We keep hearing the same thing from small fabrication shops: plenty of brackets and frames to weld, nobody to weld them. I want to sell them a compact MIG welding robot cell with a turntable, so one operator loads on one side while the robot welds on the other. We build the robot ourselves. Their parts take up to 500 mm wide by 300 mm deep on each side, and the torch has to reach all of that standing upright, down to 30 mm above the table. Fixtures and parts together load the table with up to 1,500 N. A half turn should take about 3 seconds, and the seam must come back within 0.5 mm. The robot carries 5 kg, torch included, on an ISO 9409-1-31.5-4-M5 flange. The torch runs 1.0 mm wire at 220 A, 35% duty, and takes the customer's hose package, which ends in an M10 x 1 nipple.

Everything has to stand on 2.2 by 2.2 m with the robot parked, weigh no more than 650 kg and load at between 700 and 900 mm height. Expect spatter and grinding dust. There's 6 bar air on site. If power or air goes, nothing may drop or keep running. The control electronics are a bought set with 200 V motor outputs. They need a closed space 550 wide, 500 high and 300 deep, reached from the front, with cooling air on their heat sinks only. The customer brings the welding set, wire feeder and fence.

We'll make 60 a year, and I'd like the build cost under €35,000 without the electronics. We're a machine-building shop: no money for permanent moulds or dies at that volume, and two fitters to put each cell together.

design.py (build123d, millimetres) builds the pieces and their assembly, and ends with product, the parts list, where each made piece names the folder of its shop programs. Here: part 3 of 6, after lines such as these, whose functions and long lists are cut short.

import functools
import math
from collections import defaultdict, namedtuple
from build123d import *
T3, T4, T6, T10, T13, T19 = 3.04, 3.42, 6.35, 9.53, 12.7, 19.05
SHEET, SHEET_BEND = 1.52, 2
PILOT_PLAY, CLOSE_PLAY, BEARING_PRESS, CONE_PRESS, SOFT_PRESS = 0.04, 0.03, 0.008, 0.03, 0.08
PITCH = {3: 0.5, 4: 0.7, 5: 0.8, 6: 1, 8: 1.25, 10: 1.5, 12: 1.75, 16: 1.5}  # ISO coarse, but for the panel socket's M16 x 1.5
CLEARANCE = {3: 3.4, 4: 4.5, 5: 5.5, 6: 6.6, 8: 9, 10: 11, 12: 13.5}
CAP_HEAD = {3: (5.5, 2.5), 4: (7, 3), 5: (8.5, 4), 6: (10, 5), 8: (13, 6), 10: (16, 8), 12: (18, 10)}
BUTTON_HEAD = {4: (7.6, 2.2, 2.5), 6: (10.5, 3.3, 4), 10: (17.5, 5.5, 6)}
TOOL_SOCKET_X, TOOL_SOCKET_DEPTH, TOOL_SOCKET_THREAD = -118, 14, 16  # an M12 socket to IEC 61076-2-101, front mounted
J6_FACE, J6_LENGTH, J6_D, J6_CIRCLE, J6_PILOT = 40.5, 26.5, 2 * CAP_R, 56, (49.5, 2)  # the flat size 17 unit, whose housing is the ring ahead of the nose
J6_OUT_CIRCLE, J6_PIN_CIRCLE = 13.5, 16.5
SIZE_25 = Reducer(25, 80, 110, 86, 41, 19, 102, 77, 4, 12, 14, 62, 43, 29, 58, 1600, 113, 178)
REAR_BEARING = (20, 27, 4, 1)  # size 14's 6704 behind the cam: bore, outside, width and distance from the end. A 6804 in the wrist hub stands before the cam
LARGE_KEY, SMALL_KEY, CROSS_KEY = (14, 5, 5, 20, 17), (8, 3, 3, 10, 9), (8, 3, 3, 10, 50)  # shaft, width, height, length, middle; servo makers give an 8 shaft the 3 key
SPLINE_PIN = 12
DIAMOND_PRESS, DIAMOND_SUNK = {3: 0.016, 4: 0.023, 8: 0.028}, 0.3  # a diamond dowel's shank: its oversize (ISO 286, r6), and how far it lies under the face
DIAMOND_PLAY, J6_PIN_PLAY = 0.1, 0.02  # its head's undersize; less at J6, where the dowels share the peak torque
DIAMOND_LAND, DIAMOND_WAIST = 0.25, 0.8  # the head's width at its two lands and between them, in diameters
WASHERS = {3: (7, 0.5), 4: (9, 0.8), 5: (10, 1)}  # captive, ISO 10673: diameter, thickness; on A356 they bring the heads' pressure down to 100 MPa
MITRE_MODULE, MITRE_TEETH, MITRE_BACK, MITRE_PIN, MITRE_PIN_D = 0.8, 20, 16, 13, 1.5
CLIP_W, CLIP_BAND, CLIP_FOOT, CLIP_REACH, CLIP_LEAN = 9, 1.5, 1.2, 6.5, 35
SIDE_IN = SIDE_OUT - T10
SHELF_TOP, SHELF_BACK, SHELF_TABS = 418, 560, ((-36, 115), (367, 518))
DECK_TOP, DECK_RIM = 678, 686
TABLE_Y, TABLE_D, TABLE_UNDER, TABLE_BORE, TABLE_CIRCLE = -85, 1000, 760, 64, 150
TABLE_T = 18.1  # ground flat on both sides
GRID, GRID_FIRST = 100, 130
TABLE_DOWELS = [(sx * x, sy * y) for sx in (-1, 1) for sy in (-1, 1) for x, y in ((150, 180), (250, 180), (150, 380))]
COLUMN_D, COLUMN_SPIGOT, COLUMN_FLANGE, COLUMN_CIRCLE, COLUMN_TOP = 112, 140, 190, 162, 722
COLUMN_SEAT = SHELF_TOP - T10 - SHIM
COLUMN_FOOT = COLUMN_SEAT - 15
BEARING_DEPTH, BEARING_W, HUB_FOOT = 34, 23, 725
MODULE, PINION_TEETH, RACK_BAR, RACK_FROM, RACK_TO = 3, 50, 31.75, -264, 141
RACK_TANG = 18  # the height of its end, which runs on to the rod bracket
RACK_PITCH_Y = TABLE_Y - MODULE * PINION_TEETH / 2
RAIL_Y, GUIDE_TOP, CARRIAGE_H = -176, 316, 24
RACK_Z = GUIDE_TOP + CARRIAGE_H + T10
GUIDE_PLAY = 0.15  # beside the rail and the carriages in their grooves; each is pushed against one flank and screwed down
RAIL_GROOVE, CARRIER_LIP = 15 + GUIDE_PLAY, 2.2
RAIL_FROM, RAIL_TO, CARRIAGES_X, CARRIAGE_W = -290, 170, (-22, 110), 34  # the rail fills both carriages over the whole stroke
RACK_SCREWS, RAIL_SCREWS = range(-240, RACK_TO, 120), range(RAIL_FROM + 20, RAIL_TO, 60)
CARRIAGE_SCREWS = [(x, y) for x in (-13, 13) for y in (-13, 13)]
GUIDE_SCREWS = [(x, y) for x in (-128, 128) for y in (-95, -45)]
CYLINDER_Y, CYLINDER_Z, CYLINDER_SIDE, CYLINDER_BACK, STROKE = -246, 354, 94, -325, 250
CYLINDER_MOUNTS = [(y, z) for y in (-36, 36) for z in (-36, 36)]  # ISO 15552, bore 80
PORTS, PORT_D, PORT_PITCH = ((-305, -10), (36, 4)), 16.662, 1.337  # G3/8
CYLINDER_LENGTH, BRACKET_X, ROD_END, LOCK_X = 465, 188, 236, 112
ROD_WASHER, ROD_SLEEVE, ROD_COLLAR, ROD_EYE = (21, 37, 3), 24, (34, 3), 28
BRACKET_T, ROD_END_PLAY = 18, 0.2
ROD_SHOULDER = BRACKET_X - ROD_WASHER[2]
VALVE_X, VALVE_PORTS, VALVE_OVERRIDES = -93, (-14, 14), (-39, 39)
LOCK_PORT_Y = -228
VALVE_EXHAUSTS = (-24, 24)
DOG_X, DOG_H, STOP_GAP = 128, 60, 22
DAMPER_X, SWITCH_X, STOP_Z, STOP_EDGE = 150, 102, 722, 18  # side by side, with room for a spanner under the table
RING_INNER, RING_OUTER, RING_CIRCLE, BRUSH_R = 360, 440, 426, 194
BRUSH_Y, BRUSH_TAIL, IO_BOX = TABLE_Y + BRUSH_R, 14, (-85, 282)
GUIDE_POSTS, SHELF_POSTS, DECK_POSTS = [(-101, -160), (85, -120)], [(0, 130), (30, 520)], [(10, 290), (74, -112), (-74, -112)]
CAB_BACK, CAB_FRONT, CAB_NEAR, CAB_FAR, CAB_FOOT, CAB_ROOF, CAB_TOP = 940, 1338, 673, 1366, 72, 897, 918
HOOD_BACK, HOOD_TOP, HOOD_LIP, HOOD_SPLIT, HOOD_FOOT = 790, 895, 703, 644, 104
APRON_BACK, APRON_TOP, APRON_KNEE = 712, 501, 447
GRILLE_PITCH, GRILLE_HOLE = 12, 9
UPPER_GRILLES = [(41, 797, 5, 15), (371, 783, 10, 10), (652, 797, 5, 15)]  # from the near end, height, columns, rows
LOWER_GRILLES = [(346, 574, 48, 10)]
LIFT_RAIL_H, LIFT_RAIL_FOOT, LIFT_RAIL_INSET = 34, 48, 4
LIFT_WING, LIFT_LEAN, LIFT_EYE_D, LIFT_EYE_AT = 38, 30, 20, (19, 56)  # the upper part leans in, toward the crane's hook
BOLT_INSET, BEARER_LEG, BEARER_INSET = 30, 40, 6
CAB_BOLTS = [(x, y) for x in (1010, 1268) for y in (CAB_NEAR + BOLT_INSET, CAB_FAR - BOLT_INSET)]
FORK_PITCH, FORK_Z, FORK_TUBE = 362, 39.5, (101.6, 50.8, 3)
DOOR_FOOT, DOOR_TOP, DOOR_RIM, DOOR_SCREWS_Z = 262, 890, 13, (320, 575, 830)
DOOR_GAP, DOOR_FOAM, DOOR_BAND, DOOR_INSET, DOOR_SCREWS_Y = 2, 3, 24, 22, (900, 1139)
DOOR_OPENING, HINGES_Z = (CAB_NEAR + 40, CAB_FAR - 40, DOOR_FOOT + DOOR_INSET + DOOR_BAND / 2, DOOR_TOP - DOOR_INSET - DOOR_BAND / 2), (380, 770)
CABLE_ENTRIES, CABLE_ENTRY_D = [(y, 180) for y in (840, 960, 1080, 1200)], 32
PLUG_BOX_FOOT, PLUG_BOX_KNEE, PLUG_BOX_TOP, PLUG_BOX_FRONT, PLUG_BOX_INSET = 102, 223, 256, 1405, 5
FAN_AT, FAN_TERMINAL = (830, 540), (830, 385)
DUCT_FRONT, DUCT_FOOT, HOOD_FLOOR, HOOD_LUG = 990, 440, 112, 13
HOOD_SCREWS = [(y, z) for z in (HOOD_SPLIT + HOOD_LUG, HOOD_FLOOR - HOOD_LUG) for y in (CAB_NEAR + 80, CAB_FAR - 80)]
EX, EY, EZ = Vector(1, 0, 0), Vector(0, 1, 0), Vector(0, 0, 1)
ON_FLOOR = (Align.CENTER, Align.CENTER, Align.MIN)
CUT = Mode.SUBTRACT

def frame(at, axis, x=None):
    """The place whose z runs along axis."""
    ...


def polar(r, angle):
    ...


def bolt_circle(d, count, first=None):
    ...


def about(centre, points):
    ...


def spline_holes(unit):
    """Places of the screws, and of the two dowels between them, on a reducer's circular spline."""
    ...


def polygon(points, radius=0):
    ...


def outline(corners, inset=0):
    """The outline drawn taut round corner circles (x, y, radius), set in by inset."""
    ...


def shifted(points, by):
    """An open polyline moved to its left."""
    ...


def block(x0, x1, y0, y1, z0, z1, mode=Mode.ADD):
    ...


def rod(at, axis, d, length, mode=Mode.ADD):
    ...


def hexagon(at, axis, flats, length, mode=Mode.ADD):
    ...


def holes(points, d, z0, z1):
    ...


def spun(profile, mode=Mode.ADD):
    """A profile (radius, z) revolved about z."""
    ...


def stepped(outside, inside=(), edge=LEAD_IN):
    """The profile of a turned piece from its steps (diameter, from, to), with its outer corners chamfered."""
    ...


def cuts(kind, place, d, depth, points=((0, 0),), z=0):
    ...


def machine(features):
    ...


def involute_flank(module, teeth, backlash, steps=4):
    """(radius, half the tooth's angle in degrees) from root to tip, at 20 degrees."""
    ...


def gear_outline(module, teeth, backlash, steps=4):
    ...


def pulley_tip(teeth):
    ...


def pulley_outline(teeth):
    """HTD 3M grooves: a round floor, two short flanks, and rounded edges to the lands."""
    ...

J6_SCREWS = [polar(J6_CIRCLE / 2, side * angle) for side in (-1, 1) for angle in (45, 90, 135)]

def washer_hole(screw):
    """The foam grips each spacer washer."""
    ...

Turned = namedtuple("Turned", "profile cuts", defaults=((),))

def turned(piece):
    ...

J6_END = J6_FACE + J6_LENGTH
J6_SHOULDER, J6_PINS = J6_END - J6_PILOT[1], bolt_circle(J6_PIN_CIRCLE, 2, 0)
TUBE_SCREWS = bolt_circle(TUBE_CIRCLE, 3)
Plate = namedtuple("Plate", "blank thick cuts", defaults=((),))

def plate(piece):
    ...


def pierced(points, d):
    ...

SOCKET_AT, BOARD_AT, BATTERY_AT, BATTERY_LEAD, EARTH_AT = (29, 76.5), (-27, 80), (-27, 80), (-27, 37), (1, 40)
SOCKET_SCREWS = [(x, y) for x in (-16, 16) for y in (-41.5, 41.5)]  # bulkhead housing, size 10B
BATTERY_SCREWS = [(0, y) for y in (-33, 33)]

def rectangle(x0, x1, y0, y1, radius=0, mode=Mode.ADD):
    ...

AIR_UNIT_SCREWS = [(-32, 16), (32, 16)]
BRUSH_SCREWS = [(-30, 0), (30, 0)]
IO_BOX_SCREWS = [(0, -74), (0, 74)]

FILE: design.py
def cleat():
    points = [(0, y) for x, y in GUIDE_SCREWS if x > 0]
    half = SIDE_IN - GUIDE_SCREWS[-1][0]
    return Plate(polygon([(-half, -108), (half, -108), (half, -32), (-half, -32)]), T13, cuts("nut", Pos(0, 0, T13), 8, T13 + 0.5, points))


def make_cleat():
    return plate(cleat())


GUIDE_GROOVE = CARRIAGE_W + GUIDE_PLAY

def guide_shelf():
    with BuildSketch() as blank:
        rectangle(-SIDE_IN + 1, SIDE_IN - 1, -197, -25, 2)
        pierced([(0, TABLE_Y)], 90)  # for the locknut's socket
    top, points = Pos(0, 0, T13), [p for x in CARRIAGES_X for p in about((x, RAIL_Y), CARRIAGE_SCREWS)]
    drilled = cuts("drill", top, 10, T13 + 0.5, GUIDE_SCREWS)  # oversize, to set the mesh
    return Plate(blank.sketch, T13, drilled + cuts("drill", top, CLEARANCE[4], T13 + 0.5, points) + cuts("nut", top, 4, T13 + 0.5, GUIDE_POSTS))


def make_guide_shelf():
    """Its groove takes the carriages' side load."""
    with BuildPart() as part:
        add(plate(guide_shelf()))
        block(-SIDE_IN, SIDE_IN, RAIL_Y - GUIDE_GROOVE / 2, RAIL_Y + GUIDE_GROOVE / 2, T10, T13, CUT)
    return part.part


STOP_THREADS = [(DAMPER_X, 20, 1.5), (SWITCH_X, 12, 1)]


def stop_block_blank():
    """Stands on the deck, and reaches over the side plate's edge"""
    inner, outer, notch, top = SWITCH_X - STOP_EDGE, DAMPER_X + STOP_EDGE, SIDE_IN - 1.5, STOP_Z + STOP_EDGE
    return polygon([(inner, DECK_TOP), (notch, DECK_TOP), (notch, DECK_RIM), (outer, DECK_RIM), (outer, top), (inner, top)], 1)


def make_stop_block():
    with BuildPart() as stop:
        extrude(stop_block_blank(), T19, dir=EZ)
        for x, d, _ in STOP_THREADS:
            holes([(x, STOP_Z)], d, 0, T19)
    return stop.part


# ================================================================ Table, spindle and rack

DOG_SCREWS, DOG_DOWELS, RING_SCREWS = [(-11, 0), (11, 0)], [(-27, 0), (27, 0)], bolt_circle(RING_CIRCLE, 12)
DOG_W, DOG_T = 76.2, 25.4
DOG_PIN = (8, 24, 13)  # diameter, length, and how far it stands into the dog
LOWER_BEARING, UPPER_BEARING = COLUMN_FOOT + BEARING_DEPTH - BEARING_W, COLUMN_TOP - BEARING_DEPTH + BEARING_W
PINION_TOP = RACK_Z + RACK_BAR
SHAFT_FOOT, SHAFT_THREAD = RACK_Z - 13, (45, 1.5, 15)  # for a KM9 locknut
PINION_KEY, HUB_KEY = (50, 14, 9, 40, RACK_Z + 28), (TABLE_BORE, 18, 11, 32, HUB_FOOT + 18)  # DIN 6885: shaft, width, height, length, middle


def fixture_grid():
    points = [(GRID * i, side * (GRID_FIRST + GRID * j)) for side in (-1, 1) for j in range(4) for i in range(-4, 5)]
    return [p for p in points if math.hypot(*p) < TABLE_D / 2 - 20]


def table():
    with BuildSketch() as blank:
        Circle(TABLE_D / 2)
        pierced([(0, 0)], TABLE_BORE + 0.4)
    top, hub, through = Pos(0, 0, TABLE_T), bolt_circle(TABLE_CIRCLE, 8, 0), TABLE_T + 0.5
    drilled = cuts("bore", top, 24, 12.5, hub) + cuts("drill", top, CLEARANCE[12], through, hub)
    drilled += cuts("nut", top, 8, through, fixture_grid()) + cuts("ream", top, 10, through, TABLE_DOWELS)
    dog = frame((DOG_X, 0, 0), -EZ)
    return Plate(blank.sketch, TABLE_T, drilled + cuts("tap", dog, 8, 12, DOG_SCREWS) + cuts("ream", dog, 8, 12, DOG_DOWELS) + cuts("tap", frame((0, 0, 0), -EZ), 5, 11, RING_SCREWS))


def make_table():
    return plate(table())


def make_contact_ring():
    """The return brush's track, on bright steel and between two circles of fixture holes"""
    with BuildPart() as track:
        with BuildSketch():
            Circle(RING_OUTER / 2)
            pierced([(0, 0)], RING_INNER)
            pierced(RING_SCREWS, CLEARANCE[5])
        extrude(amount=T3)
    return track.part


DOG_CUTS = cuts("drill", Pos(0, 0, DOG_H), CLEARANCE[8], DOG_H + 0.5, DOG_SCREWS) + cuts("ream", frame((0, 0, 0), -EZ), 8, 14, DOG_DOWELS)


def make_stop_dog():
    with BuildPart() as dog:
        Box(DOG_W, DOG_T, DOG_H, align=ON_FLOOR)
        machine(DOG_CUTS)
    return dog.part


SPINDLE_HOUSING = Turned(
    stepped(
        [(COLUMN_FLANGE, COLUMN_FOOT, COLUMN_SEAT), (COLUMN_SPIGOT, COLUMN_SEAT, SHELF_TOP + 3), (COLUMN_D, SHELF_TOP + 3, COLUMN_TOP)],
        [(90, COLUMN_FOOT, COLUMN_FOOT + BEARING_DEPTH), (82, COLUMN_FOOT + BEARING_DEPTH, COLUMN_TOP - BEARING_DEPTH), (95, COLUMN_TOP - BEARING_DEPTH, COLUMN_TOP)],
        1,
    ),
    cuts("nut", frame((0, 0, COLUMN_FOOT), -EZ), 10, COLUMN_SEAT - COLUMN_FOOT + 0.5, bolt_circle(COLUMN_CIRCLE, 8, 0)),
)
SPINDLE_SHAFT = Turned(
    stepped(
        [
            (45, SHAFT_FOOT, RACK_Z + 5),
            (50 - 0.03, RACK_Z + 5, LOWER_BEARING + 1),
            (55 + CONE_PRESS, LOWER_BEARING + 1, LOWER_BEARING + BEARING_W + 2),
            (58, LOWER_BEARING + BEARING_W + 2, UPPER_BEARING - BEARING_W - 2),
            (60 + CONE_PRESS, UPPER_BEARING - BEARING_W - 2, UPPER_BEARING),
            (72, UPPER_BEARING, HUB_FOOT),
            (TABLE_BORE + 0.04, HUB_FOOT, TABLE_UNDER + 12),
        ],
        edge=0.4,
    )
)
TABLE_HUB = Turned(
    stepped([(100, HUB_FOOT, TABLE_UNDER - 20), (175, TABLE_UNDER - 20, TABLE_UNDER)], [(TABLE_BORE, HUB_FOOT, TABLE_UNDER)], 1),
    cuts("nut", Pos(0, 0, TABLE_UNDER), 12, 20.5, bolt_circle(TABLE_CIRCLE, 8, 0)),
)
PINION = Turned(stepped([(MODULE * (PINION_TEETH + 2), RACK_Z, PINION_TOP), (68, PINION_TOP, LOWER_BEARING)], [(PINION_KEY[0], RACK_Z, LOWER_BEARING)], 1))
BACKLASH = 0.2


def keyway_top(key):
    shaft, _, height, *_ = key
    return shaft / 2 + 0.4 * height + 0.2


def keyseat_floor(key):
    shaft, _, height, *_ = key
    return shaft / 2 - 0.6 * height


def key_outline(key):
    with BuildSketch(Plane.YZ.offset(keyseat_floor(key))) as shape:
        with Locations((0, key[4])):
            SlotOverall(key[3], key[1], rotation=90)
    return shape.sketch


def make_spindle_housing():
    return turned(SPINDLE_HOUSING)


def make_spindle_shaft():
    with BuildPart() as shaft:
        spun(SPINDLE_SHAFT.profile)
        for key in (PINION_KEY, HUB_KEY):
            extrude(key_outline(key), 12, mode=CUT)
    return shaft.part


def make_table_hub():
    with BuildPart() as hub:
        add(turned(TABLE_HUB))
        block(0, keyway_top(HUB_KEY), -HUB_KEY[1] / 2, HUB_KEY[1] / 2, HUB_FOOT, TABLE_UNDER, CUT)
    return hub.part


def make_pinion():
    with BuildPart() as pinion:
        spun(PINION.profile)
        with BuildSketch(Plane.XY.offset(RACK_Z)):
            Circle(MODULE * PINION_TEETH)
            add(gear_outline(MODULE, PINION_TEETH, BACKLASH), mode=CUT)
        extrude(amount=RACK_BAR, mode=CUT)
        block(0, keyway_top(PINION_KEY), -PINION_KEY[1] / 2, PINION_KEY[1] / 2, RACK_Z, LOWER_BEARING, CUT)
    return pinion.part


RACK_GAPS = range(-28, 15)
TANG_SCREW = (MODULE - RACK_BAR / 2, RACK_TANG / 2)
RACK_CUTS = cuts("tap", frame((0, RAIL_Y - RACK_PITCH_Y, 0), -EZ), 6, 13, [(x, 0) for x in RACK_SCREWS]) + cuts("tap", frame((BRACKET_X, *TANG_SCREW), EX), 10, 20)
BRACKET_CUTS = cuts("drill", Pos(RACK_PITCH_Y, RACK_Z, BRACKET_T), CLEARANCE[10], BRACKET_T + 0.5, [TANG_SCREW])


def make_rack():
    """About its pitch line, with a tooth at x = 0."""
    pitch, flank = math.pi * MODULE, math.tan(math.radians(20))
    gap = polygon([(side * (pitch / 4 + y * flank), y) for side in (1, -1) for y in (-1.25 * MODULE, 1.2 * MODULE)[::side]])
    with BuildPart() as rack:
        with BuildSketch():
            rectangle(RACK_FROM, BRACKET_X, MODULE - RACK_BAR, MODULE)
            with Locations(*[((k + 0.5) * pitch, 0) for k in RACK_GAPS]):
                add(gap, mode=CUT)
        extrude(amount=RACK_BAR)
        block(RACK_TO, BRACKET_X, -RACK_BAR, RACK_BAR, RACK_TANG, RACK_BAR, CUT)
        machine(RACK_CUTS)
    return rack.part


def rack_carrier():
    under, points = frame((0, 0, 0), -EZ), [(x, 0) for x in RACK_SCREWS]
    drilled = cuts("bore", under, 11, 6.2, points) + cuts("drill", under, CLEARANCE[6], T10 + 0.5, points) + cuts("nut", under, 4, T10 + 0.5, [(x, 0) for x in RAIL_SCREWS])
    return Plate(polygon([(RAIL_FROM, -12), (BRACKET_X, -12), (BRACKET_X, 12), (RAIL_FROM, 12)]), T10, drilled)


def make_rack_carrier():
    """Milled on both sides; a groove lines up the rail."""
    piece = rack_carrier()
    with BuildPart() as carrier:
        extrude(Plane.XY.offset(-CARRIER_LIP) * piece.blank, piece.thick + CARRIER_LIP, dir=EZ)
        block(RAIL_FROM, BRACKET_X, -RAIL_GROOVE / 2, RAIL_GROOVE / 2, -CARRIER_LIP, 0, CUT)
        machine(piece.cuts)
    return carrier.part


def rod_bracket():
    with BuildSketch() as blank:
        rectangle(RAIL_Y - 34, RAIL_Y + 21, RACK_Z - T10 - 5, PINION_TOP - 6, 3)
        rectangle(CYLINDER_Y, RAIL_Y, CYLINDER_Z - 15, CYLINDER_Z + 6)  # its arm and eye
        with Locations((CYLINDER_Y, CYLINDER_Z)):
            Circle(ROD_EYE / 2 + 5.5)
        pierced([(CYLINDER_Y, CYLINDER_Z)], ROD_EYE)
    return Plate(blank.sketch, BRACKET_T, BRACKET_CUTS)


def make_rod_bracket():
    return plate(rod_bracket())


ROD_NUT_LENGTH, ROD_NUT_FLATS = ROD_END - BRACKET_X, 24


def turned_rod_nut(bore=20):
    collar, body = BRACKET_T + ROD_END_PLAY, BRACKET_T + ROD_END_PLAY + ROD_COLLAR[1]
    return Turned(stepped([(ROD_SLEEVE, 0, collar), (ROD_COLLAR[0], collar, body), (26, body, ROD_NUT_LENGTH)], [(bore, 0, ROD_NUT_LENGTH)], 0))


def make_rod_nut():
    with BuildPart() as nut:
        spun(turned_rod_nut().profile)
        for side in (-1, 1):
            block(-15, 15, side * ROD_NUT_FLATS / 2, side * 15, ROD_NUT_LENGTH - 10, ROD_NUT_LENGTH, CUT)
    return nut.part


# ================================================================ Cabinet. Its electronics are left out.

# A folded panel: the corners of its middle line (x, y), its length along z, and its openings,
# each (leg, outline) with the outline drawn on that leg: x from the leg's first corner, y along z.
Panel = namedtuple("Panel", "line length openings thick bend", defaults=((), SHEET, SHEET_BEND))
MID = SHEET / 2
CAB_WIDE, CAB_DEEP, LIP = CAB_FAR - CAB_NEAR, CAB_FRONT - CAB_BACK, 22
CAB_INSIDE = CAB_WIDE - 2 * SHEET
BACK_OUT = CAB_BACK - SHEET


def leg_plane(panel, leg):
    a, b = (Vector(p) for p in panel.line[leg : leg + 2])
    return Plane(a, x_dir=b - a, z_dir=(b - a).cross(EZ))


def folded(panel):
    half = panel.thick / 2
    with BuildPart() as sheet:
        with BuildSketch() as profile:
            sides = {side: shifted(panel.line, side * half) for side in (1, -1)}
            add(polygon(sides[-1] + sides[1][::-1]))
            for k in range(1, len(panel.line) - 1):
                a, b, c = (Vector(p) for p in panel.line[k - 1 : k + 2])
                for side, points in sides.items():
                    inside = side * (b - a).cross(c - b).Z > 0
                    fillet(profile.vertices().sort_by_distance((*points[k], 0))[0], panel.bend + (0 if inside else panel.thick))
        extrude(amount=panel.length, dir=EZ)
        for leg, opening in panel.openings:
            extrude(leg_plane(panel, leg).offset(-half - 0.1) * opening, panel.thick + 0.2, dir=leg_plane(panel, leg).z_dir, mode=CUT)
    return sheet.part


def rounds(points, d):
    with BuildSketch() as shape:
        with Locations(*points):
            Circle(d / 2)
    return shape.sketch


def grille_fields(grilles, top):
    """Each grille's middle on its leg, and its counts down and along."""
    return [((top - MID - z, CAB_INSIDE - along), rows, columns) for along, z, columns, rows in grilles]


def grille(grilles, top):
    hole = Face.make_rect(GRILLE_HOLE, GRILLE_HOLE)
    return Sketch([Pos(*middle) * place * hole for middle, *counts in grille_fields(grilles, top) for place in GridLocations(GRILLE_PITCH, GRILLE_PITCH, *counts).local_locations])


def cabinet_side():
    nuts = [(10, z - CAB_FOOT) for z in DOOR_SCREWS_Z]
    openings = [(0, rounds(nuts, 6.4)), (2, rounds([(LIP - MID - x, z) for x, z in nuts], 6.4))]
    return Panel([(MID, LIP), (MID, MID), (CAB_DEEP - MID, MID), (CAB_DEEP - MID, LIP)], CAB_TOP - CAB_FOOT, openings)


def cabinet_lid(pierced_row=True):
    """The roof, whose row of holes lies over the air duct, or without them the floor."""
    first = SHEET + MID
    length = CAB_INSIDE - 2 * SHEET_BEND
    bolts = rounds([(x - CAB_BACK - first, CAB_FAR - SHEET - SHEET_BEND - y) for x, y in CAB_BOLTS], 8)
    row = rounds([(14, length / 2 + 53 * (k - 4.5)) for k in range(10)], 4)
    return Panel([(first, -LIP), (first, -MID), (CAB_DEEP - first, -MID), (CAB_DEEP - first, -LIP)], length, [(1, bolts)] + [(1, row)] * pierced_row)


def bearer():
    """Welded along a side wall, it takes a lifting rail's or a plinth channel's screws. 120 kg on four eyes bend it with 65 MPa"""
    nuts = rounds([(BOLT_INSET - SHEET - T3 / 2, x - CAB_BACK - BEARER_INSET) for x, _ in CAB_BOLTS[::2]], 8.7)
    return Panel([(T3 / 2, BEARER_LEG), (T3 / 2, T3 / 2), (BEARER_LEG, T3 / 2)], CAB_DEEP - 2 * BEARER_INSET, [(1, nuts)], T3, 3)


def duct_wall():
    """Parts the fan's duct from the closed room of the electronics, whose heat sinks it carries. It is notched round the sides' lips and the bearers"""
    top, gap = CAB_ROOF - SHEET - DUCT_FOOT, 0.2
    lip, leg, thick = LIP - SHEET + gap, BEARER_LEG + gap, T3 + gap
    round_lip = [(-1, -1), (SHEET + 3, -1), (SHEET + gap, 2), (SHEET + gap, lip), (-1, lip)]
    round_bearer = [(top - leg, -1), (top + 1, -1), (top + 1, leg), (top - thick, leg), (top - thick, thick + 2), (top - thick - 2, thick), (top - leg, thick)]
    notches = [(k, polygon([(x, end + inward * y) for x, y in points[::inward]])) for k, points in enumerate((round_lip, round_bearer)) for end, inward in ((0, 1), (CAB_INSIDE, -1))]
    return Panel([(CAB_BACK, DUCT_FOOT), (DUCT_FRONT, DUCT_FOOT), (DUCT_FRONT, CAB_ROOF - SHEET)], CAB_INSIDE, notches)


DOOR_SIDE_SCREWS = [(y, z) for y in (CAB_NEAR + LIP - 10, CAB_FAR - LIP + 10) for z in DOOR_SCREWS_Z]
DOOR_EDGE_SCREWS = [(y, z) for y in DOOR_SCREWS_Y for z in (DOOR_FOOT + DOOR_INSET, DOOR_TOP - DOOR_INSET)]
DOOR_SCREWS, DOOR_HIGH, BEND_ZONE = DOOR_SIDE_SCREWS + DOOR_EDGE_SCREWS, DOOR_TOP - DOOR_FOOT, SHEET + SHEET_BEND


def door_section(width, length):
    return Panel([(DOOR_RIM, MID), (MID, MID), (MID, width - MID), (DOOR_RIM, width - MID)], length - 2 * BEND_ZONE)


def door_holes():
    return rounds(about((-CAB_NEAR, -DOOR_FOOT), DOOR_SCREWS), CLEARANCE[5] + 0.5)


def door_sill():
    """Stiffens the front under the door's opening, as the roof's lip does above it"""
    top = DOOR_FOOT + DOOR_INSET - 7
    return Panel([(CAB_FRONT - LIP, top), (CAB_FRONT - SHEET - MID, top), (CAB_FRONT - SHEET - MID, top - LIP)], CAB_INSIDE - 2 * LIP)


def upper_hood():
    return Panel([(BACK_OUT, HOOD_TOP - MID), (HOOD_BACK + MID, HOOD_TOP - MID), (HOOD_BACK + MID, HOOD_LIP)], CAB_INSIDE, [(1, grille(UPPER_GRILLES, HOOD_TOP))])


def lower_hood():
    return Panel([(BACK_OUT, HOOD_SPLIT - MID), (HOOD_BACK + MID, HOOD_SPLIT - MID), (HOOD_BACK + MID, HOOD_FLOOR + MID), (BACK_OUT, HOOD_FLOOR + MID)], CAB_INSIDE, [(1, grille(LOWER_GRILLES, HOOD_SPLIT))])


def apron():
    return Panel(shifted([(HOOD_BACK - 1, APRON_TOP), (APRON_BACK, APRON_KNEE), (APRON_BACK, HOOD_FOOT)], MID), CAB_INSIDE)


def plug_box():
    return Panel(shifted([(CAB_FRONT + 1, PLUG_BOX_TOP), (PLUG_BOX_FRONT, PLUG_BOX_KNEE), (PLUG_BOX_FRONT, PLUG_BOX_FOOT)], -MID), CAB_INSIDE - 2 * PLUG_BOX_INSET)


def lifting_rail():
    """Each eye is drawn out to a point, in which the shackle settles."""
    length, (down, inset) = CAB_DEEP - 2 * LIFT_RAIL_INSET, LIFT_EYE_AT
    with BuildSketch() as cut_outs:
        for end, inward in ((0, 1), (length, -1)):
            add(outline([(down, end + inward * inset, LIFT_EYE_D / 2), (down - 8, end + inward * inset, 4)]))
            add(polygon([(-1, end - inward), (30, end - inward), (-1, end + 44 * inward)][::inward]))
    bolts = rounds([(BOLT_INSET - SHEET - T3 / 2, x - CAB_BACK - LIFT_RAIL_INSET) for x, _ in CAB_BOLTS[::2]], CLEARANCE[6])
    crease = (T3 / 2, LIFT_RAIL_H)
    line = [*about(crease, [polar(LIFT_WING, 90 - LIFT_LEAN)]), crease, (T3 / 2, T3 / 2), (LIFT_RAIL_FOOT, T3 / 2)]
    return Panel(line, length, [(0, cut_outs.sketch), (2, bolts)], T3, 3)


PLINTH_LENGTH = CAB_FRONT - APRON_BACK


def plinth_channel():
    with BuildSketch() as forks:
        with Locations(*[(CAB_FOOT - T3 / 2 - FORK_Z, (PLINTH_LENGTH + side * FORK_PITCH) / 2) for side in (-1, 1)]):
            RectangleRounded(38, 88, 4)
    bolts = rounds([(LIFT_RAIL_FOOT - BOLT_INSET, z) for x, _ in CAB_BOLTS[::2] for z in (x - APRON_BACK, CAB_FRONT - x)], CLEARANCE[6])
    line = [(LIFT_RAIL_FOOT, CAB_FOOT - T3 / 2), (T3 / 2, CAB_FOOT - T3 / 2), (T3 / 2, T3 / 2), (22, T3 / 2)]
    return Panel(line, PLINTH_LENGTH, [(0, bolts), (1, forks.sketch)], T3, 3)


def make_cabinet_side():
    return folded(cabinet_side())


def make_cabinet_lid():
    return folded(cabinet_lid())


def make_cabinet_floor():
    return folded(cabinet_lid(pierced_row=False))


def make_bearer():
    return folded(bearer())


def make_duct_wall():
    return folded(duct_wall())


def make_cabinet_door():
    """A pan with four rims. Between its ten screws the foam bows it 0.1, of the 1 mm that it is squeezed."""
    with BuildPart() as door:
        add(Pos(0, 0, BEND_ZONE) * folded(door_section(CAB_WIDE, DOOR_HIGH)))
        add(Plane.XZ.offset(BEND_ZONE - CAB_WIDE) * folded(door_section(DOOR_HIGH, CAB_WIDE)))
        extrude(Plane.YZ * door_holes(), SHEET, dir=EX, mode=CUT)
    return door.part


def make_door_sill():
    return folded(door_sill())


def make_upper_hood():
    return folded(upper_hood())


def make_lower_hood():
    return folded(lower_hood())


def make_apron():
    return folded(apron())


def make_plug_box():
    return folded(plug_box())


def make_lifting_rail():
    return folded(lifting_rail())


def make_plinth_channel():
    return folded(plinth_channel())


def make_fork_tunnel():
    wide, high, wall = FORK_TUBE
    with BuildPart() as tunnel:
        with BuildSketch():
            RectangleRounded(wide, high, 2 * wall)
            RectangleRounded(wide - 2 * wall, high - 2 * wall, wall, mode=CUT)
        extrude(amount=CAB_WIDE - 2 * T3)
    return tunnel.part


FAN_SCREWS = bolt_circle(162, 4)


def make_cabinet_back():
    with BuildPart() as back:
        with BuildSketch():
            rectangle(CAB_NEAR, CAB_FAR, CAB_FOOT, CAB_ROOF, 1)
            pierced([FAN_AT], 144)
            pierced(about(FAN_AT, FAN_SCREWS), 5.4)
            pierced(HOOD_SCREWS, 6.4)
            with Locations((1040, 795)), GridLocations(13, 0, 22, 1):
                SlotOverall(130, 8, rotation=90, mode=CUT)  # air outlet
            pierced([FAN_TERMINAL], 12.4)
        extrude(amount=SHEET)
    return back.part


def make_cabinet_front():
    """Frames the door, and closes the room behind the plug box"""
    with BuildPart() as front:
        with BuildSketch():
            rectangle(CAB_NEAR + LIP, CAB_FAR - LIP, CAB_FOOT, CAB_ROOF)
            rectangle(*DOOR_OPENING, 10, CUT)
            pierced(CABLE_ENTRIES, CABLE_ENTRY_D)
            pierced(DOOR_EDGE_SCREWS, 6.4)
        extrude(amount=SHEET)
    return front.part


def make_door_gasket():
    near, far, foot, top = CAB_NEAR + 4, CAB_FAR - 4, *DOOR_OPENING[2:]
    with BuildPart() as gasket:
        with BuildSketch():
            rectangle(near, far, foot - DOOR_BAND, top + DOOR_BAND, 4)
            rectangle(near + DOOR_BAND, far - DOOR_BAND, foot, top, 10, CUT)
            pierced(DOOR_SCREWS, washer_hole(5))
        extrude(amount=DOOR_FOAM)
    return gasket.part


def make_hood_lug():
    with BuildPart() as lug:
        with BuildSketch():
            rectangle(-20, 20, -HOOD_LUG, 9, 1)
            pierced([(0, 0)], CLEARANCE[5] + 0.5)
        extrude(amount=T3)
    return lug.part


def hood_end(points):
    return plate(Plate(polygon(points, 1), SHEET))


def make_upper_hood_end():
    return hood_end([(HOOD_BACK, HOOD_SPLIT + 2), (BACK_OUT, HOOD_SPLIT + 2), (BACK_OUT, HOOD_TOP), (HOOD_BACK, HOOD_TOP)])


def make_lower_hood_end():
    return hood_end([(APRON_BACK, HOOD_FOOT), (BACK_OUT, HOOD_FOOT), (BACK_OUT, HOOD_SPLIT), (HOOD_BACK, HOOD_SPLIT), (HOOD_BACK, APRON_TOP + 1), (APRON_BACK, APRON_KNEE)])


def make_plug_box_end():
    return hood_end([(CAB_FRONT, PLUG_BOX_FOOT), (PLUG_BOX_FRONT, PLUG_BOX_FOOT), (PLUG_BOX_FRONT, PLUG_BOX_KNEE), (CAB_FRONT, PLUG_BOX_TOP + 0.5)])


# ================================================================ Bought parts

WHITE, BLACK, STEEL = "#e6e6ee paint", "black plastic", "steel"


def ring(inner, outer, z0, z1):
    with BuildPart() as part:
        spun(stepped([(outer, z0, z1)], [(inner, z0, z1)], 0))
    return part.part


def screw(standard, d, length):
    with BuildPart() as part:
        tip = min(0.12 * d, 0.6)
        shank = [(0, -length), (d / 2 - tip, -length), (d / 2, tip - length), (d / 2, 0)]
        if standard == "ISO4762":
            (head, key), top = CAP_HEAD[d], d
            spun([*shank, (head / 2, 0), (head / 2, 0.9 * d), (0.45 * head, d), (0, d)])
        elif standard == "ISO7380":
            head, top, key = BUTTON_HEAD[d]
            spun([*shank, (head / 2, 0), (head / 2, 0.15 * top), (0.45 * head, 0.4 * top), (0.23 * head, top), (0, top)])
        else:
            top, key = 0, d / 2
            spun([*shank, (0, 0)])
        hexagon((0, 0, top), -EZ, key, 0.55 * (top or d), CUT)
    return part.part


def washer_screw(d, length):
    """About the face of its captive washer."""
    outer, thick = WASHERS[d]
    with BuildPart() as part:
        add(Pos(0, 0, thick) * screw("ISO4762", d, length))
        rod((0, 0, 0), EZ, outer, thick)
    return part.part


def shoulder_screw():
    with BuildPart() as part:
        spun(stepped([(5, -7, 0), (6, 0, 9), (10, 9, 12)], edge=0.2))
        hexagon((0, 0, 12), -EZ, 3, 2.5, CUT)
    return part.part


def thin_nut(d, flats, height):
    with BuildPart() as nut:
        hexagon((0, 0, 0), EZ, flats, height)
        holes([(0, 0)], d, 0, height)
    return nut.part


def clinch_nut(d, shank, body, height):
    return turned(Turned(stepped([(shank, -0.9, 0), (body, 0, height)], [(d, -0.9, height)], 0)))


def dowel(d, length):
    return turned(Turned(stepped([(d, 0, length)], edge=d / 10)))


def diamond_dowel(d, length, head, play):
    """Its head, from z = 0, bears along y and is relieved along x."""
    relief = polygon([(d, -d / 2), (d, d / 2), (DIAMOND_LAND * d / 2, d / 2), (DIAMOND_WAIST * d / 2, 0), (DIAMOND_LAND * d / 2, -d / 2)])
    with BuildPart() as pin:
        spun(stepped([(d - play, 0, head), (d + DIAMOND_PRESS[d], head, length)], edge=d / 10))
        for turn in (0, 180):
            extrude(Rot(0, 0, turn) * relief, head, dir=EZ, mode=CUT)
    return pin.part


def lip_seal(shaft, bore, width):
    r, outer = shaft / 2, bore / 2
    return turned(Turned([(r + 0.6, 0), (outer, 0), (outer, width), (outer - 1.5, width), (outer - 1.5, 1.5), (r + 2, 1.5), (r + 1.6, width), (r, width), (r, width - 1)]))


def hex_post(d, flats, length, stud, female=0):
    with BuildPart() as post:
        hexagon((0, 0, 0), EZ, flats, length)
        rod((0, 0, 0), -EZ, d, stud)
        if female:
            rod((0, 0, length), -EZ, d, female, CUT)
    return post.part


def clip_eye(d):
    return Vector(d / 2 + CLIP_REACH, 0, d / 2 + CLIP_BAND)


def p_clip(d):
    """Its screw stands on the z axis, and the bundle runs along y."""
    with BuildPart() as clip:
        block(-CLIP_W / 2, clip_eye(d).X, -CLIP_W / 2, CLIP_W / 2, 0, CLIP_FOOT)
        add(frame(clip_eye(d), EY) * ring(d, d + 2 * CLIP_BAND - 0.1, -CLIP_W / 2, CLIP_W / 2))
        holes([(0, 0)], 4.3, 0, CLIP_FOOT)
    return clip.part


def circular_spline(unit):
    """The reducer's fixed part, with the inner race of its crossed roller bearing."""
    back, race = 4.5 - unit.length, (4 - unit.length - unit.step) / 2
    with BuildPart() as part:
        r = unit.inner / 2 - PILOT_PLAY / 2
        shaft, gear, recess = unit.hub / 2 + 2.05, unit.gear / 2, unit.recess / 2
        spun([(gear, back), (r, back), (r, race - 2), (r + 2, race), (r, race + 2), (r, -0.4), (r - 0.4, 0), (recess, 0), (recess, -2.5), (shaft, -2.5), (shaft, -6), (gear, -6)])
        for points, depth in zip(spline_holes(unit), (11, SPLINE_PIN / 2 + 0.5)):
            holes(points, unit.screw, -depth, 0)
    return part.part


def output_bearing(unit):
    """The outer ring of the crossed roller bearing."""
    back, race = 4 - unit.length, (4 - unit.length - unit.step) / 2
    with BuildPart() as part:
        r, outer = unit.inner / 2 + 0.03, unit.outer / 2 - PILOT_PLAY / 2
        spun([(r, back), (outer, back), (outer, -unit.step), (r, -unit.step), (r, race + 2), (r + 2, race), (r, race - 2)])
        holes(bolt_circle(unit.out_circle, unit.count), CLEARANCE[unit.screw], -unit.length, 0)
    return part.part


def flexspline(unit):
    foot, gear, outer = -unit.length, unit.gear / 2 - 0.05, unit.outer / 2 - PILOT_PLAY / 2
    shaft, collar = unit.hub / 2 + 2.05, (unit.bore + 9) / 2
    _, seat, width, inset = REAR_BEARING
    hollow = [(shaft, foot + 4), (shaft, foot + 2), (collar, foot + 2), (collar, foot)]
    housed = [(seat / 2 + r, foot + z) for r, z in ((2, 4), (2, inset + width), (0, inset + width), (0, inset), (-1, inset), (-1, 0))]
    with BuildPart() as part:
        spun([(outer - 0.4, foot), (outer, foot + 0.4), (outer, foot + 4), (gear, foot + 4), (gear, -7), (gear - 0.8, -7), (gear - 0.8, foot + 4), *(hollow if unit.bore else housed)])
        holes(bolt_circle(unit.out_circle, unit.count), CLEARANCE[unit.screw], foot, 0)
        if unit is SIZE_25:
            holes(TUBE_SCREWS, 3, foot, foot + 3.6)
    return part.part


def wave_generator(unit, circle):
    journal, _, width, inset = REAR_BEARING
    foot, cam, shaft = (2.5 if unit.bore else inset) - unit.length, -7.5 - unit.length / 4, unit.hub + 4
    tail = [(shaft, foot, cam)] if unit.bore else [(journal, foot, foot + width), (journal + 2, foot + width, cam)]
    with BuildPart() as part:
        spun(stepped([*tail, (unit.gear - 1.8, cam, -7.5), (shaft, -7.5, 0)], [(unit.bore or 6, foot, -1.5), (unit.hub, -1.5, 0)], 0))
        holes(bolt_circle(circle, 3), 3, -8.5, 0)
    return part.part


def cup_housing():
    """The J6 reducer's circular spline and the outer ring of its crossed roller bearing."""
    with BuildPart() as part:
        r, pilot = (J6_D - PILOT_PLAY) / 2, (J6_PILOT[0] - PILOT_PLAY) / 2
        outside = [(r, J6_FACE), (r, J6_SHOULDER), (pilot, J6_SHOULDER), (pilot, J6_END)]
        spun([(5.5, J6_FACE), *outside, (19.05, J6_END), (19.05, J6_END - 2), (22.05, J6_END - 4.5), (22.05, J6_FACE + 1), (5.5, J6_FACE + 1)])
        holes(J6_SCREWS, CLEARANCE[3], J6_FACE, J6_END)
    return part.part


def cup_output():
    with BuildPart() as part:
        spun([(21.2, J6_FACE + 2.2), (22, J6_FACE + 2.2), (22, J6_END - 4.5), (19, J6_END - 2), (19, J6_END), (2.98, J6_END), (2.98, J6_END + 3), (0, J6_END + 3), (0, J6_END - 9), (21.2, J6_END - 9)])
        holes(J6_PINS, 3, J6_END - 4.5, J6_END)
        holes(bolt_circle(J6_OUT_CIRCLE, 6), 3, J6_END - 7.5, J6_END)
    return part.part


def cup_wave_generator():
    with BuildPart() as part:
        spun(stepped([(42.3, J6_FACE + 3, J6_FACE + 10)], [(6, J6_FACE + 3, J6_FACE + 10)], 0))
        block(2.5, 4, -3, 3, J6_FACE + 3, J6_FACE + 10)
    return part.part


def servo_sizes(servo):
    """Where the stator and the brake end, the stator's bore, the bearings' width, and the face that carries the sockets."""
    brake, encoder, bore, bearing, face = (26, 22, 32, 9, 10) if servo.frame == 60 else (20, 18, 19, 6, 7)
    return brake + encoder - servo.length, encoder - servo.length, bore, bearing, face


def servo_sockets(servo):
    face = servo_sizes(servo)[-1]
    return (face, -7, 7 - servo.length), (face, 7.5, 7 - servo.length)


def servo_stator(servo):
    end, _, bore, *_ = servo_sizes(servo)
    with BuildPart() as part:
        with BuildSketch():
            RectangleRounded(servo.frame, servo.frame, servo.frame / 10)
            pierced(bolt_circle(servo.circle, 4), CLEARANCE[servo.screw])
        extrude(amount=-servo.flange)
        with BuildSketch():
            RegularPolygon(servo.frame / 2, 8, major_radius=False, rotation=22.5)
        extrude(amount=end)
        rod((0, 0, 0), EZ, servo.spigot, 2.5)
        holes([(0, 0)], bore, end, -1)
        holes([(0, 0)], servo.shaft + 1, -1, 3)
    return part.part


def servo_rotor(servo):
    end, brake, bore, bearing, _ = servo_sizes(servo)
    with BuildPart() as part:
        core = (end + bearing + 0.1, -1.1 - bearing)
        spun(stepped([(5, brake - 4, brake + 1), (servo.shaft, brake + 1, core[0]), (bore - 1, *core), (servo.shaft, core[1], servo.reach)], edge=0))
        extrude(key_outline(servo.key), 5, mode=CUT)
    return part.part

def servo_encoder(servo):
    _, brake, _, _, face = servo_sizes(servo)
    with BuildPart() as part:
        rod((0, 0, -servo.length), EZ, servo.frame / 2 + 14, servo.length + brake)
        block(face, 30, -30, 30, -servo.length, brake - 2, CUT)
        holes([(0, 0)], 5.4, brake - 4.5, brake)
        for (x, y, z), (wide, high, deep) in zip(servo_sockets(servo), ((10.3, 7.3, 6.2), (9.2, 4.6, 3.2))):
            block(x - deep, x, y - wide / 2, y + wide / 2, z - high / 2, z + high / 2, CUT)
    return part.part


MOTOR_PULLEYS = {60: (11, 15.5), 40: (7, 10)}  # by frame: the track's width, and its height above the flange
PULLEY_HUB, PULLEY_HUB_LENGTH = 26, 6
HUB_SCREWS_Z = MOTOR_PULLEYS[60][0] / 2 + 1 + PULLEY_HUB_LENGTH / 2


def motor_pulley(servo, teeth, flanged):
    width, key = MOTOR_PULLEYS[servo.frame][0], servo.key
    with BuildPart() as wheel:
        extrude(pulley_outline(teeth), width / 2 + (not flanged), both=True)
        for side in (-1, 1) * flanged:
            rod((0, 0, side * width / 2), EZ * side, pulley_tip(teeth) + 4.5, 1)
        if key is LARGE_KEY:
            rod((0, 0, width / 2 + 1), EZ, PULLEY_HUB, PULLEY_HUB_LENGTH)
            for outward in (EX, EY):
                rod((0, 0, HUB_SCREWS_Z), outward, 4, PULLEY_HUB, CUT)
        holes([(0, 0)], servo.shaft + CLOSE_PLAY, -20, 20)
        block(0, keyway_top(key), -key[1] / 2, key[1] / 2, -20, 20, CUT)
    return wheel.part


def toothed_belt(driven, driving, centres, width):
    """Its back, lying on the pulleys' tips; the teeth are left out"""
    wheels = [(0, 0, driven / 2 + 0.02), (centres, 0, driving / 2 + 0.02)]
    with BuildPart() as belt:
        with BuildSketch():
            add(outline(wheels, -1.2))
            add(outline(wheels), mode=CUT)
        extrude(amount=width / 2, both=True)
    return belt.part


def mitre_gear():
    """About the apex of its pitch cone. The teeth are those of the spur gear on the back cone."""
    cone = MITRE_MODULE * MITRE_TEETH / 2 * math.sqrt(2)
    flank = involute_flank(MITRE_MODULE, MITRE_TEETH * math.sqrt(2), 0.1, 2)
    points = [(flank[0][0] - 0.4, flank[0][1]), *flank]
    tooth = [(x - cone, y) for side in (-1, 1) for x, y in [polar(r, side * a) for r, a in points[::-side]]]
    slant, toe = Vector(1, 0, 1).normalized(), 0.7
    root = slant * cone + Vector(-1, 0, 1).normalized() * 1.25 * MITRE_MODULE
    with BuildPart() as one:
        loft([Plane(slant * cone * s, x_dir=(1, 0, -1), z_dir=slant) * polygon([(x * s, y * s) for x, y in tooth]) for s in (toe, 1)], ruled=True)
    with BuildPart() as gear:
        spun([(2.5, root.Z * 0.68), (root.X * 0.68, root.Z * 0.68), (root.X * 1.03, root.Z * 1.03), (6, 10.5), (6, MITRE_BACK), (2.5, MITRE_BACK)])
        add([Rot(0, 0, 360 * k / MITRE_TEETH) * one.part for k in range(MITRE_TEETH)])
        rod((-8, 0, MITRE_PIN), EX, MITRE_PIN_D, 16, CUT)
    return gear.part


def taper_race(bore, outer, cone):
    """A taper roller bearing's cone with its rollers, or its cup; the wide end is at z = 0."""
    wide, narrow = outer / 2 - 3, outer / 2 - 8
    if cone:
        return turned(Turned([(bore / 2, 0), (wide - 0.05, 0), (narrow - 0.05, BEARING_W), (bore / 2, BEARING_W)]))
    return turned(Turned([(wide, 0), (outer / 2, 0), (outer / 2, BEARING_W), (narrow, BEARING_W)]))


def parallel_key(key):
    with BuildPart() as part:
        extrude(key_outline(key), key[2])
    return part.part


def locknut():
    with BuildPart() as nut:
        spun(stepped([(65, 0, 10)], [(SHAFT_THREAD[0], 0, 10)], 0))
        with PolarLocations(32.5, 4):
            Box(5, 6, 30, mode=CUT)
    return nut.part


def guide_rail():
    with BuildPart() as rail:
        block(RAIL_FROM, RAIL_TO, -7.5, 7.5, -15, 0)
        for side in (-1, 1):
            block(RAIL_FROM, RAIL_TO, side * 6, side * 8, -10, -6, CUT)
        holes([(x, 0) for x in RAIL_SCREWS], CLEARANCE[4], -15, 0)
        holes([(x, 0) for x in RAIL_SCREWS], 7.5, -15, -9.5)
    return rail.part


def carriage():
    with BuildPart() as part:
        block(-30, 30, -CARRIAGE_W / 2, CARRIAGE_W / 2, 0, CARRIAGE_H - 4.3)
        block(-30, 30, -7.55, 7.55, CARRIAGE_H - 15.05, CARRIAGE_H, CUT)
        for side in (-1, 1):
            block(-30, 30, side * 6.05, side * 8, CARRIAGE_H - 9.95, CARRIAGE_H - 6.05)
        holes(CARRIAGE_SCREWS, 4, 0, 8)
    return part.part


VALVE_SCREWS = [(-36, 0), (36, 0)]
VALVE_AT = (VALVE_X, CYLINDER_Y - 22, CYLINDER_Z - CYLINDER_SIDE / 2)


def air_cylinder():
    """About the middle of its rear face."""
    half, lock = CYLINDER_SIDE / 2, LOCK_X - CYLINDER_BACK
    with BuildPart() as body:
        with BuildSketch(Plane.YZ):
            RectangleRounded(CYLINDER_SIDE, CYLINDER_SIDE, 12)
        extrude(amount=CYLINDER_LENGTH)
        with BuildSketch(*[Plane.YZ.offset(x) for x in (35, 338, 374)]):
            Rectangle(120, 120)
            RectangleRounded(CYLINDER_SIDE - 2, CYLINDER_SIDE - 2, 11, mode=CUT)
        extrude(amount=1, mode=CUT)
        for y in (-17, 17):
            block(36, 338, y - 2.5, y + 2.5, half - 5, half, CUT)  # sensor slots
        rod((CYLINDER_LENGTH, 0, 0), EX, 45, 26)
        rod((lock, -half, 0), -EY, 53, 71)  # the rod brake's spring cartridge, with its cap's seam and the hole for releasing it by hand
        chamfer(body.edges().sort_by(Axis.Y)[0], 2)
        add(frame((lock, -half, 0), -EY) * ring(51, 55, 65, 66), mode=CUT)
        rod((lock, -half - 71, 0), EY, 9, 8, CUT)
        rod((lock, LOCK_PORT_Y - CYLINDER_Y, -half), EZ, 10, 10, CUT)  # its release port and chamber
        rod((lock, LOCK_PORT_Y - CYLINDER_Y, -half), EZ, 4, 31, CUT)
        rod((lock, LOCK_PORT_Y - CYLINDER_Y + 3, -18), -EY, 5, 80, CUT)
        rod((lock, -half - 6, 0), -EY, 45, 8, CUT)
        rod((38, 0, 0), EX, 80, STROKE + 30, CUT)
        rod((38, 0, 0), EX, 25.1, 500, CUT)
        for x, z in PORTS:
            rod((x - CYLINDER_BACK, -half, z), EY, PORT_D, 20, CUT)
            rod((x - CYLINDER_BACK, 16 - half, z), EX * (1 if x < 0 else -1), 7, 50, CUT)
        for y, z in CYLINDER_MOUNTS:
            rod((0, y, z), EX, 10, 17, CUT)
            rod((CYLINDER_LENGTH, y, z), -EX, 10, 17, CUT)
        holes(about((VALVE_X - CYLINDER_BACK, VALVE_AT[1] - CYLINDER_Y), VALVE_SCREWS), 4, -half, 7 - half)
    return body.part


def piston_rod():
    shoulder = ROD_SHOULDER - CYLINDER_BACK
    return turned(Turned(stepped([(79.9, 45, 75), (25, 75, shoulder), (20, shoulder, ROD_END - CYLINDER_BACK - 1)], edge=0)))


def valve_body():
    """Hangs from z = 0."""
    with BuildPart() as valve:
        block(-49, 49, -22, 22, -20, 0)
        holes(VALVE_SCREWS, CLEARANCE[4], -20, 0)
        for x in VALVE_PORTS:
            rod((x, -22, -10), EY, 10, 22, CUT)
        for x in VALVE_EXHAUSTS:
            rod((x, 22, -10), -EY, 10, 10, CUT)
        for x in VALVE_OVERRIDES:
            add(frame((x, -22, -11), EY) * ring(4, 8, 0, 2), mode=CUT)
        rod((0, 22, -10), -EY, 10, 10, CUT)
        rod((0, 0, -10), EY, 6, 22, CUT)
        rod((-24, 0, -10), EX, 8, 48, CUT)
    return valve.part


def valve_coil():
    with BuildPart() as coil:
        block(-22.5, 22.5, -22, 14, -19, -1)
        rod((0, 14, -10), EY, 9, 6)
    return coil.part


TEE_BRANCH, TEE_LENGTH = LOCK_PORT_Y - VALVE_AT[1] - 22, 30


def supply_tee():
    """Screwed in along -z; the supply comes in at its top, and the branch leaves along x."""
    with BuildPart() as tee:
        add(hex_post(10, 14, 6, 8))
        rod((0, 0, 6), EZ, 13, TEE_LENGTH - 6)
        rod((0, 0, TEE_BRANCH), EX, 10, 18)
        rod((0, 0, -8), EZ, 6, TEE_LENGTH + 8, CUT)
        rod((0, 0, TEE_BRANCH), EX, 4, 18, CUT)
    return tee.part


def brake_valve():
    """Hangs from z = 0 on its hollow bolt; air comes from -x, and the coil points to +y."""
    with BuildPart() as valve:
        rod((0, 0, 0), EZ, 10, 8)
        block(-10, 10, -9, 22, -17, 0)
        hexagon((0, 0, -17), -EZ, 14, 4)
        block(-8, 8, 22, 50, -17, -5)
        rod((-10, 0, -10), -EX, 10, 12)
        rod((0, 0, -13), EZ, 5, 21, CUT)
        rod((0, 0, -10), -EX, 4, 22, CUT)
    return valve.part


def dump_stem():
    with BuildPart() as stem:
        rod((0, 0, 52), EZ, 9, 30)
        block(3.5, 5, -5, 5, 52, 82, CUT)
        rod((0, 0, 82), EZ, 14, 5)
    return stem.part


def dump_coil():
    with BuildPart() as coil:
        block(-11, 11, -15, 15, 52, 82)
        fillet(coil.edges().filter_by(Axis.Z), 3)
        add(dump_stem(), mode=CUT)
    return coil.part


GAUGE_PORT, PRESSURE_SWITCH_LENGTH = (-22, 13, 43), 34


def pressure_switch():
    with BuildPart() as switch:
        add(hex_post(10, 14, 8, 8))
        rod((0, 0, 8), EZ, 13.5, PRESSURE_SWITCH_LENGTH - 8)
    return switch.part


def push_in_elbow(thread, reach, outlet, knob=0):
    """Screwed in along -z; the hose leaves along x."""
    with BuildPart() as elbow:
        rod((0, 0, 0), -EZ, thread, 8)
        hexagon((0, 0, 0), EZ, thread + 4, 6)
        rod((0, 0, 6), EZ, thread + 3, reach + 2)
        rod((0, 0, reach), EX, 12.6, outlet - 3)
        rod((outlet - 3, 0, reach), EX, 14.5, 3)
        if knob:
            hexagon((0, 0, reach + 8), EZ, 12, 4)
            rod((0, 0, reach + 12), EZ, 9, knob)
        rod((0, 0, -8), EZ, 6, reach + 11, CUT)
        rod((0, 0, reach), EX, 5, outlet, CUT)
    return elbow.part


def air_service_unit():
    """Filter, regulator, dump and soft-start valve on one bracket; z points away from the wall."""
    with BuildPart() as unit:
        block(-40, 40, -14, 24, 0, 4)
        block(-22, 22, -22, 22, 4, 52)
        rod((0, -22, 28), -EY, 38, 85)
        rod((0, 22, 28), EY, 32, 48)
        rod((-34, 0, 28), EX, 14, 68)
        rod((-34, 0, 28), EX, 6, 68, CUT)
        rod(GAUGE_PORT, EX, 10, 10, CUT)
        add(dump_stem())
        holes(AIR_UNIT_SCREWS, CLEARANCE[5], 0, 4)
    return unit.part


IO_PORTS, IO_BOX_HALF = range(-55, 56, 22), 67


def distribution_box():
    with BuildPart() as box:
        block(-15, 15, -IO_BOX_HALF - 13, IO_BOX_HALF + 13, 0, 5)
        block(-15, 15, -IO_BOX_HALF, IO_BOX_HALF, 0, 26)
        for y in IO_PORTS:
            rod((15, y, 15), -EX, 8, 7.2, CUT)
        rod((0, IO_BOX_HALF, 18), -EY, 8, 8, CUT)
        holes(IO_BOX_SCREWS, CLEARANCE[4], 0, 5)
    return box.part


def threaded_barrel(d, length):
    """A shock absorber or a proximity switch. A spanner holds it by the flats at its tail while its nut is locked."""
    with BuildPart() as part:
        spun(stepped([(d, 0, length)]))
        for side in (-1, 1):
            block(-d, d, side * (d / 2 - 1), side * d, length - 10, length, CUT)
    return part.part


def return_brush():
    with BuildPart() as brush:
        block(-40, 40, -16, 16, 0, 8)
        rod((0, 0, 0), -EZ, 22, BRUSH_TAIL)
        block(-18, 18, -16, 16, 8, 68)
        block(-12.5, 12.5, -10, 10, 68, TABLE_UNDER - T3 - DECK_TOP)
        holes(BRUSH_SCREWS, CLEARANCE[8], 0, 8)
    return brush.part


def base_socket():
    with BuildPart() as socket:
        with BuildSketch():
            RectangleRounded(43, 93, 4)
            pierced(SOCKET_SCREWS, CLEARANCE[3])
        extrude(amount=4)
        with BuildSketch():
            RectangleRounded(43, 73, 5)
        extrude(amount=28)
        block(-18, 18, -33, 33, 14, 28, CUT)
        block(-17, 17, -30, 30, -8, 0)
    return socket.part


def battery_box():
    lead = BATTERY_LEAD[1] - BATTERY_AT[1]
    with BuildPart() as box:
        block(-31, 31, -28, 28, 0, 19)
        fillet(box.edges().filter_by(Axis.Z), 4)
        block(-7, 7, lead - 7, 38, 0, 4)
        rod((0, lead, 0), -EZ, 6.6, 5)  # its own gasket closes the plate's hole
        holes(BATTERY_SCREWS, CLEARANCE[3], 0, 4)
    return box.part


def tool_socket():
    with BuildPart() as socket:
        rod((0, 0, 0), -EZ, TOOL_SOCKET_THREAD, 8)
        rod((0, 0, 0), -EZ, 10, TOOL_SOCKET_DEPTH)
        block(-3.9, 3.9, -2.25, 2.25, -TOOL_SOCKET_DEPTH, 3.2 - TOOL_SOCKET_DEPTH, CUT)
        hexagon((0, 0, 0), EZ, 22, 3)
        spun(stepped([(14, 3, 4.5), (17, 4.5, 10)], edge=1))
    return socket.part


def feed_through_terminal():
    with BuildPart() as terminal:
        block(-8, 8, -9, 9, 0, 14)
        rod((0, 0, 0), -EZ, 12, 14)
    return terminal.part


def cabinet_fan():
    with BuildPart() as fan:
        spun(stepped([(172, 0, 51)], [(146, 0, 51)], 0))
        rod((0, 0, 0), EZ, 60, 48)
        with PolarLocations(50, 5):
            with Locations(Pos(0, 0, 25) * Rot(50, 0, 0)):
                Box(50, 44, 2)
        holes(FAN_SCREWS, CLEARANCE[4], 0, 51)
    return fan.part


def hinge_half(upper):
    """About its pin; the leaves lie against y = -7, the lower toward -x and the upper toward +x."""
    with BuildPart() as half:
        if upper:
            add(ring(6.1, 13, 0, 30))
            block(2, 13, -7, -4, 0, 30)
        else:
            spun(stepped([(13, -30, 0), (6, 0, 22)]))
            block(-25, -2, -7, -4, -29, -1)
    return half.part


# ================================================================ Putting it together

PIECES, MAKERS, PLACES, BODIES = {}, {}, defaultdict(list), defaultdict(list, cell=[])
JOINS, JOINTS, COUPLES, DRIVES = [], [], [], []
YELLOW, BLUE, GREY, DARK, CHARCOAL = "#e8e800 paint", "#0016f0 paint", "#b9b9bd paint", "#4c4c50 paint", "#222224 paint"
S235, S355, C45, A356, AL, DC01, NBR = "mild steel S235", "structural steel S355", "steel C45", "aluminium A356", "aluminium 6061-T6", "steel DC01", "rubber NBR"
FREE_CUTTING, ACETAL, LAMINATE = "free-cutting steel 11SMnPb30", "acetal (POM)", "phenolic laminate"
MADE = [
    (A356, YELLOW, "Turret, Upper arm, Elbow, Forearm, Wrist, Turret cable cover, Turret belt cover, Upper arm cover, Forearm cover, Elbow cover"),
    (A356, DARK, "Base"),
    ("foam", "black rubber", "Turret gasket, Upper arm gasket, Forearm gasket, Elbow gasket, Bottom gasket, Connector gasket, Door gasket"),
    (AL, "aluminium", "Shoulder hub, Elbow hub, Wrist hub, Large pulley, Middle pulley, Wrist pulley, Large motor plate"),
    (FREE_CUTTING, "zinc steel", "Long spacer, Short spacer"),
    (AL, YELLOW, "Wrist cap"),
    (C45, STEEL, "Trunnion, Wrist stub, Input shaft, Cross shaft, Spindle shaft, Table hub, Pinion"),
    (C45, "blackened steel", "Tool flange"),
    (C45, "#12a81e paint", "Rack"),
    (C45, "#58e070 paint", "Rod nut"),
    (ACETAL, "white plastic", "Waist cable tube, Roll cable tube"),
    (S235, "zinc steel", "Small motor plate, Roll motor plate, Rack carrier, Rod bracket, Stop dog"),
    (S355, "zinc steel", "Waist stop"),
    (S355, YELLOW, "Elbow stop"),
    ("PP", BLACK, "Waist pad, Stop buffer, Back buffer"),
    (ACETAL, BLACK, "Elbow pad"),
    (S235, DARK, "Connector plate, Bottom cover, Torch foot, Torch web, Torch clamp web, Torch sleeve"),
    ("FR4", "green plastic", "Junction board"),
    (LAMINATE, BLACK, "Torch insulator"),
    (LAMINATE, "#4c4c50 plastic", "Neck jacket, Nozzle insulator"),
    ("stainless steel 304", DARK, "Nozzle bush"),
    ("copper", "copper", "Torch neck, Gas nozzle, Contact ring"),
    ("brass C360", "brass", "Gas diffuser"),
    (S235, BLUE, "Floor plate, Side plate, Web, Shelf, Deck, Top plate, Cylinder rib, Cylinder end plate, Cylinder ear, Cleat, Guide shelf, Stop block"),
    (S235, "blackened steel", "Table"),
    ("cast iron", "#d6d6dc paint", "Spindle housing"),
    (DC01, GREY, "Cabinet side, Cabinet lid, Cabinet floor, Cabinet back, Cabinet front, Door sill, Duct wall, Hood lug, Upper hood, Lower hood, Apron, Plug box, Upper hood end, Lower hood end, Plug box end"),
    (DC01, CHARCOAL, "Cabinet door, Plinth channel"),
    (S235, GREY, "Bearer"),
    (S235, CHARCOAL, "Lifting rail, Fork tunnel"),
]


def bought(piece, sold_as, maker, *sizes, **words):
    PIECES.setdefault(piece, {"bought": sold_as, **words})
    MAKERS.setdefault(piece, functools.partial(maker, *sizes))
    return piece


def thread(d, at, axis, length, male=False, pitch=None):
    return {"male": male, "d": d, "pitch": pitch or PITCH[d], "from": list(Vector(at)), "to": list(Vector(at) + axis * length)}


def tapped(points, d, z, length):
    return [thread(d, (x, y, z), EZ, length) for x, y in points]


def copies(piece, body, *places):
    first = len(PLACES[piece]) + 1
    PLACES[piece] += places
    names = [f"{piece}-{first + k}" for k in range(len(places))]
    BODIES[body] += names
    return names


def one(piece, body, place):
    return copies(piece, body, place)[0]


def placed(piece):
    shape = MAKERS[piece]()
    return [place * shape for place in PLACES[piece]]


def spot(place, *point):
    return [round(v, 3) for v in (place * Pos(*point or (0, 0, 0))).position]


def way(place, axis=EZ):
    return [round(v, 5) for v in (place * Pos(axis)).position - place.position]


def put(names, origin=None, travel=60):
    step = {"put": [names] if isinstance(names, str) else names}
    return step if origin is None else {**step, "from": list(origin), "travel": travel}


def group(name, steps, origin, travel):
    return [{"group": name, "steps": steps}, put("@" + name, origin, travel)]


def join(how, first, *others):
    JOINS.extend([first, other, how] for other in others)


def screws(d, length, body, place, points=((0, 0),), z=0, standard="ISO4762"):
    """Cap screws are class 12.9. On the arm and the table's drive all go in with thread locker, which also seals the through holes."""
    kind = {"ISO4762": "Cap screw", "ISO7380": "Button screw", "ISO4026": "Set screw"}[standard]
    piece = bought(f"{kind} M{d}x{length}", f"{standard} M{d}x{length}", screw, standard, d, length, finish="zinc steel" if (d, length) == (10, 25) else "blackened steel")
    return put(copies(piece, body, *[place * Pos(x, y, z) for x, y in points]), way(place), length + 2)


def washer_screws(d, length, body, place, points, z):
    sold_as, threads = f"socket cap screw with captive hardened washer, ISO 10644, M{d}x{length}, class 10.9", [thread(d, (0, 0, 0), -EZ, length - WASHERS[d][1], True)]
    piece = bought(f"Washer screw M{d}x{length}", sold_as, washer_screw, d, length, material="bolt steel 23MnB4", finish="blackened steel", threads=threads)
    return put(copies(piece, body, *[place * Pos(x, y, z) for x, y in points]), way(place), length + 2)


def dowels(d, length, body, place, points, z):
    """m6 pins for reamed holes."""
    return copies(bought(f"Dowel {d}x{length}", f"ISO2338 {d}x{length}", dowel, d, length), body, *[place * Pos(x, y, z) for x, y in points])


def diamond_dowels(piece, d, length, proud, holder, body, place, points, play=DIAMOND_PLAY):
    """Pressed into the holder while it is bare, with their heads toward -z and their relief toward the pilot or the round dowel."""
    sold_as = f"diamond dowel pin {d}x{length}, hardened and ground, shank r6, head {d - play:g}"
    bought(piece, sold_as, diamond_dowel, d, length, proud + DIAMOND_SUNK, play, material="tool steel O1", finish=STEEL)
    pins = copies(piece, body, *[place * Pos(x, y, -proud) for x, y in points])
    join("press", holder, *pins)
    return pins
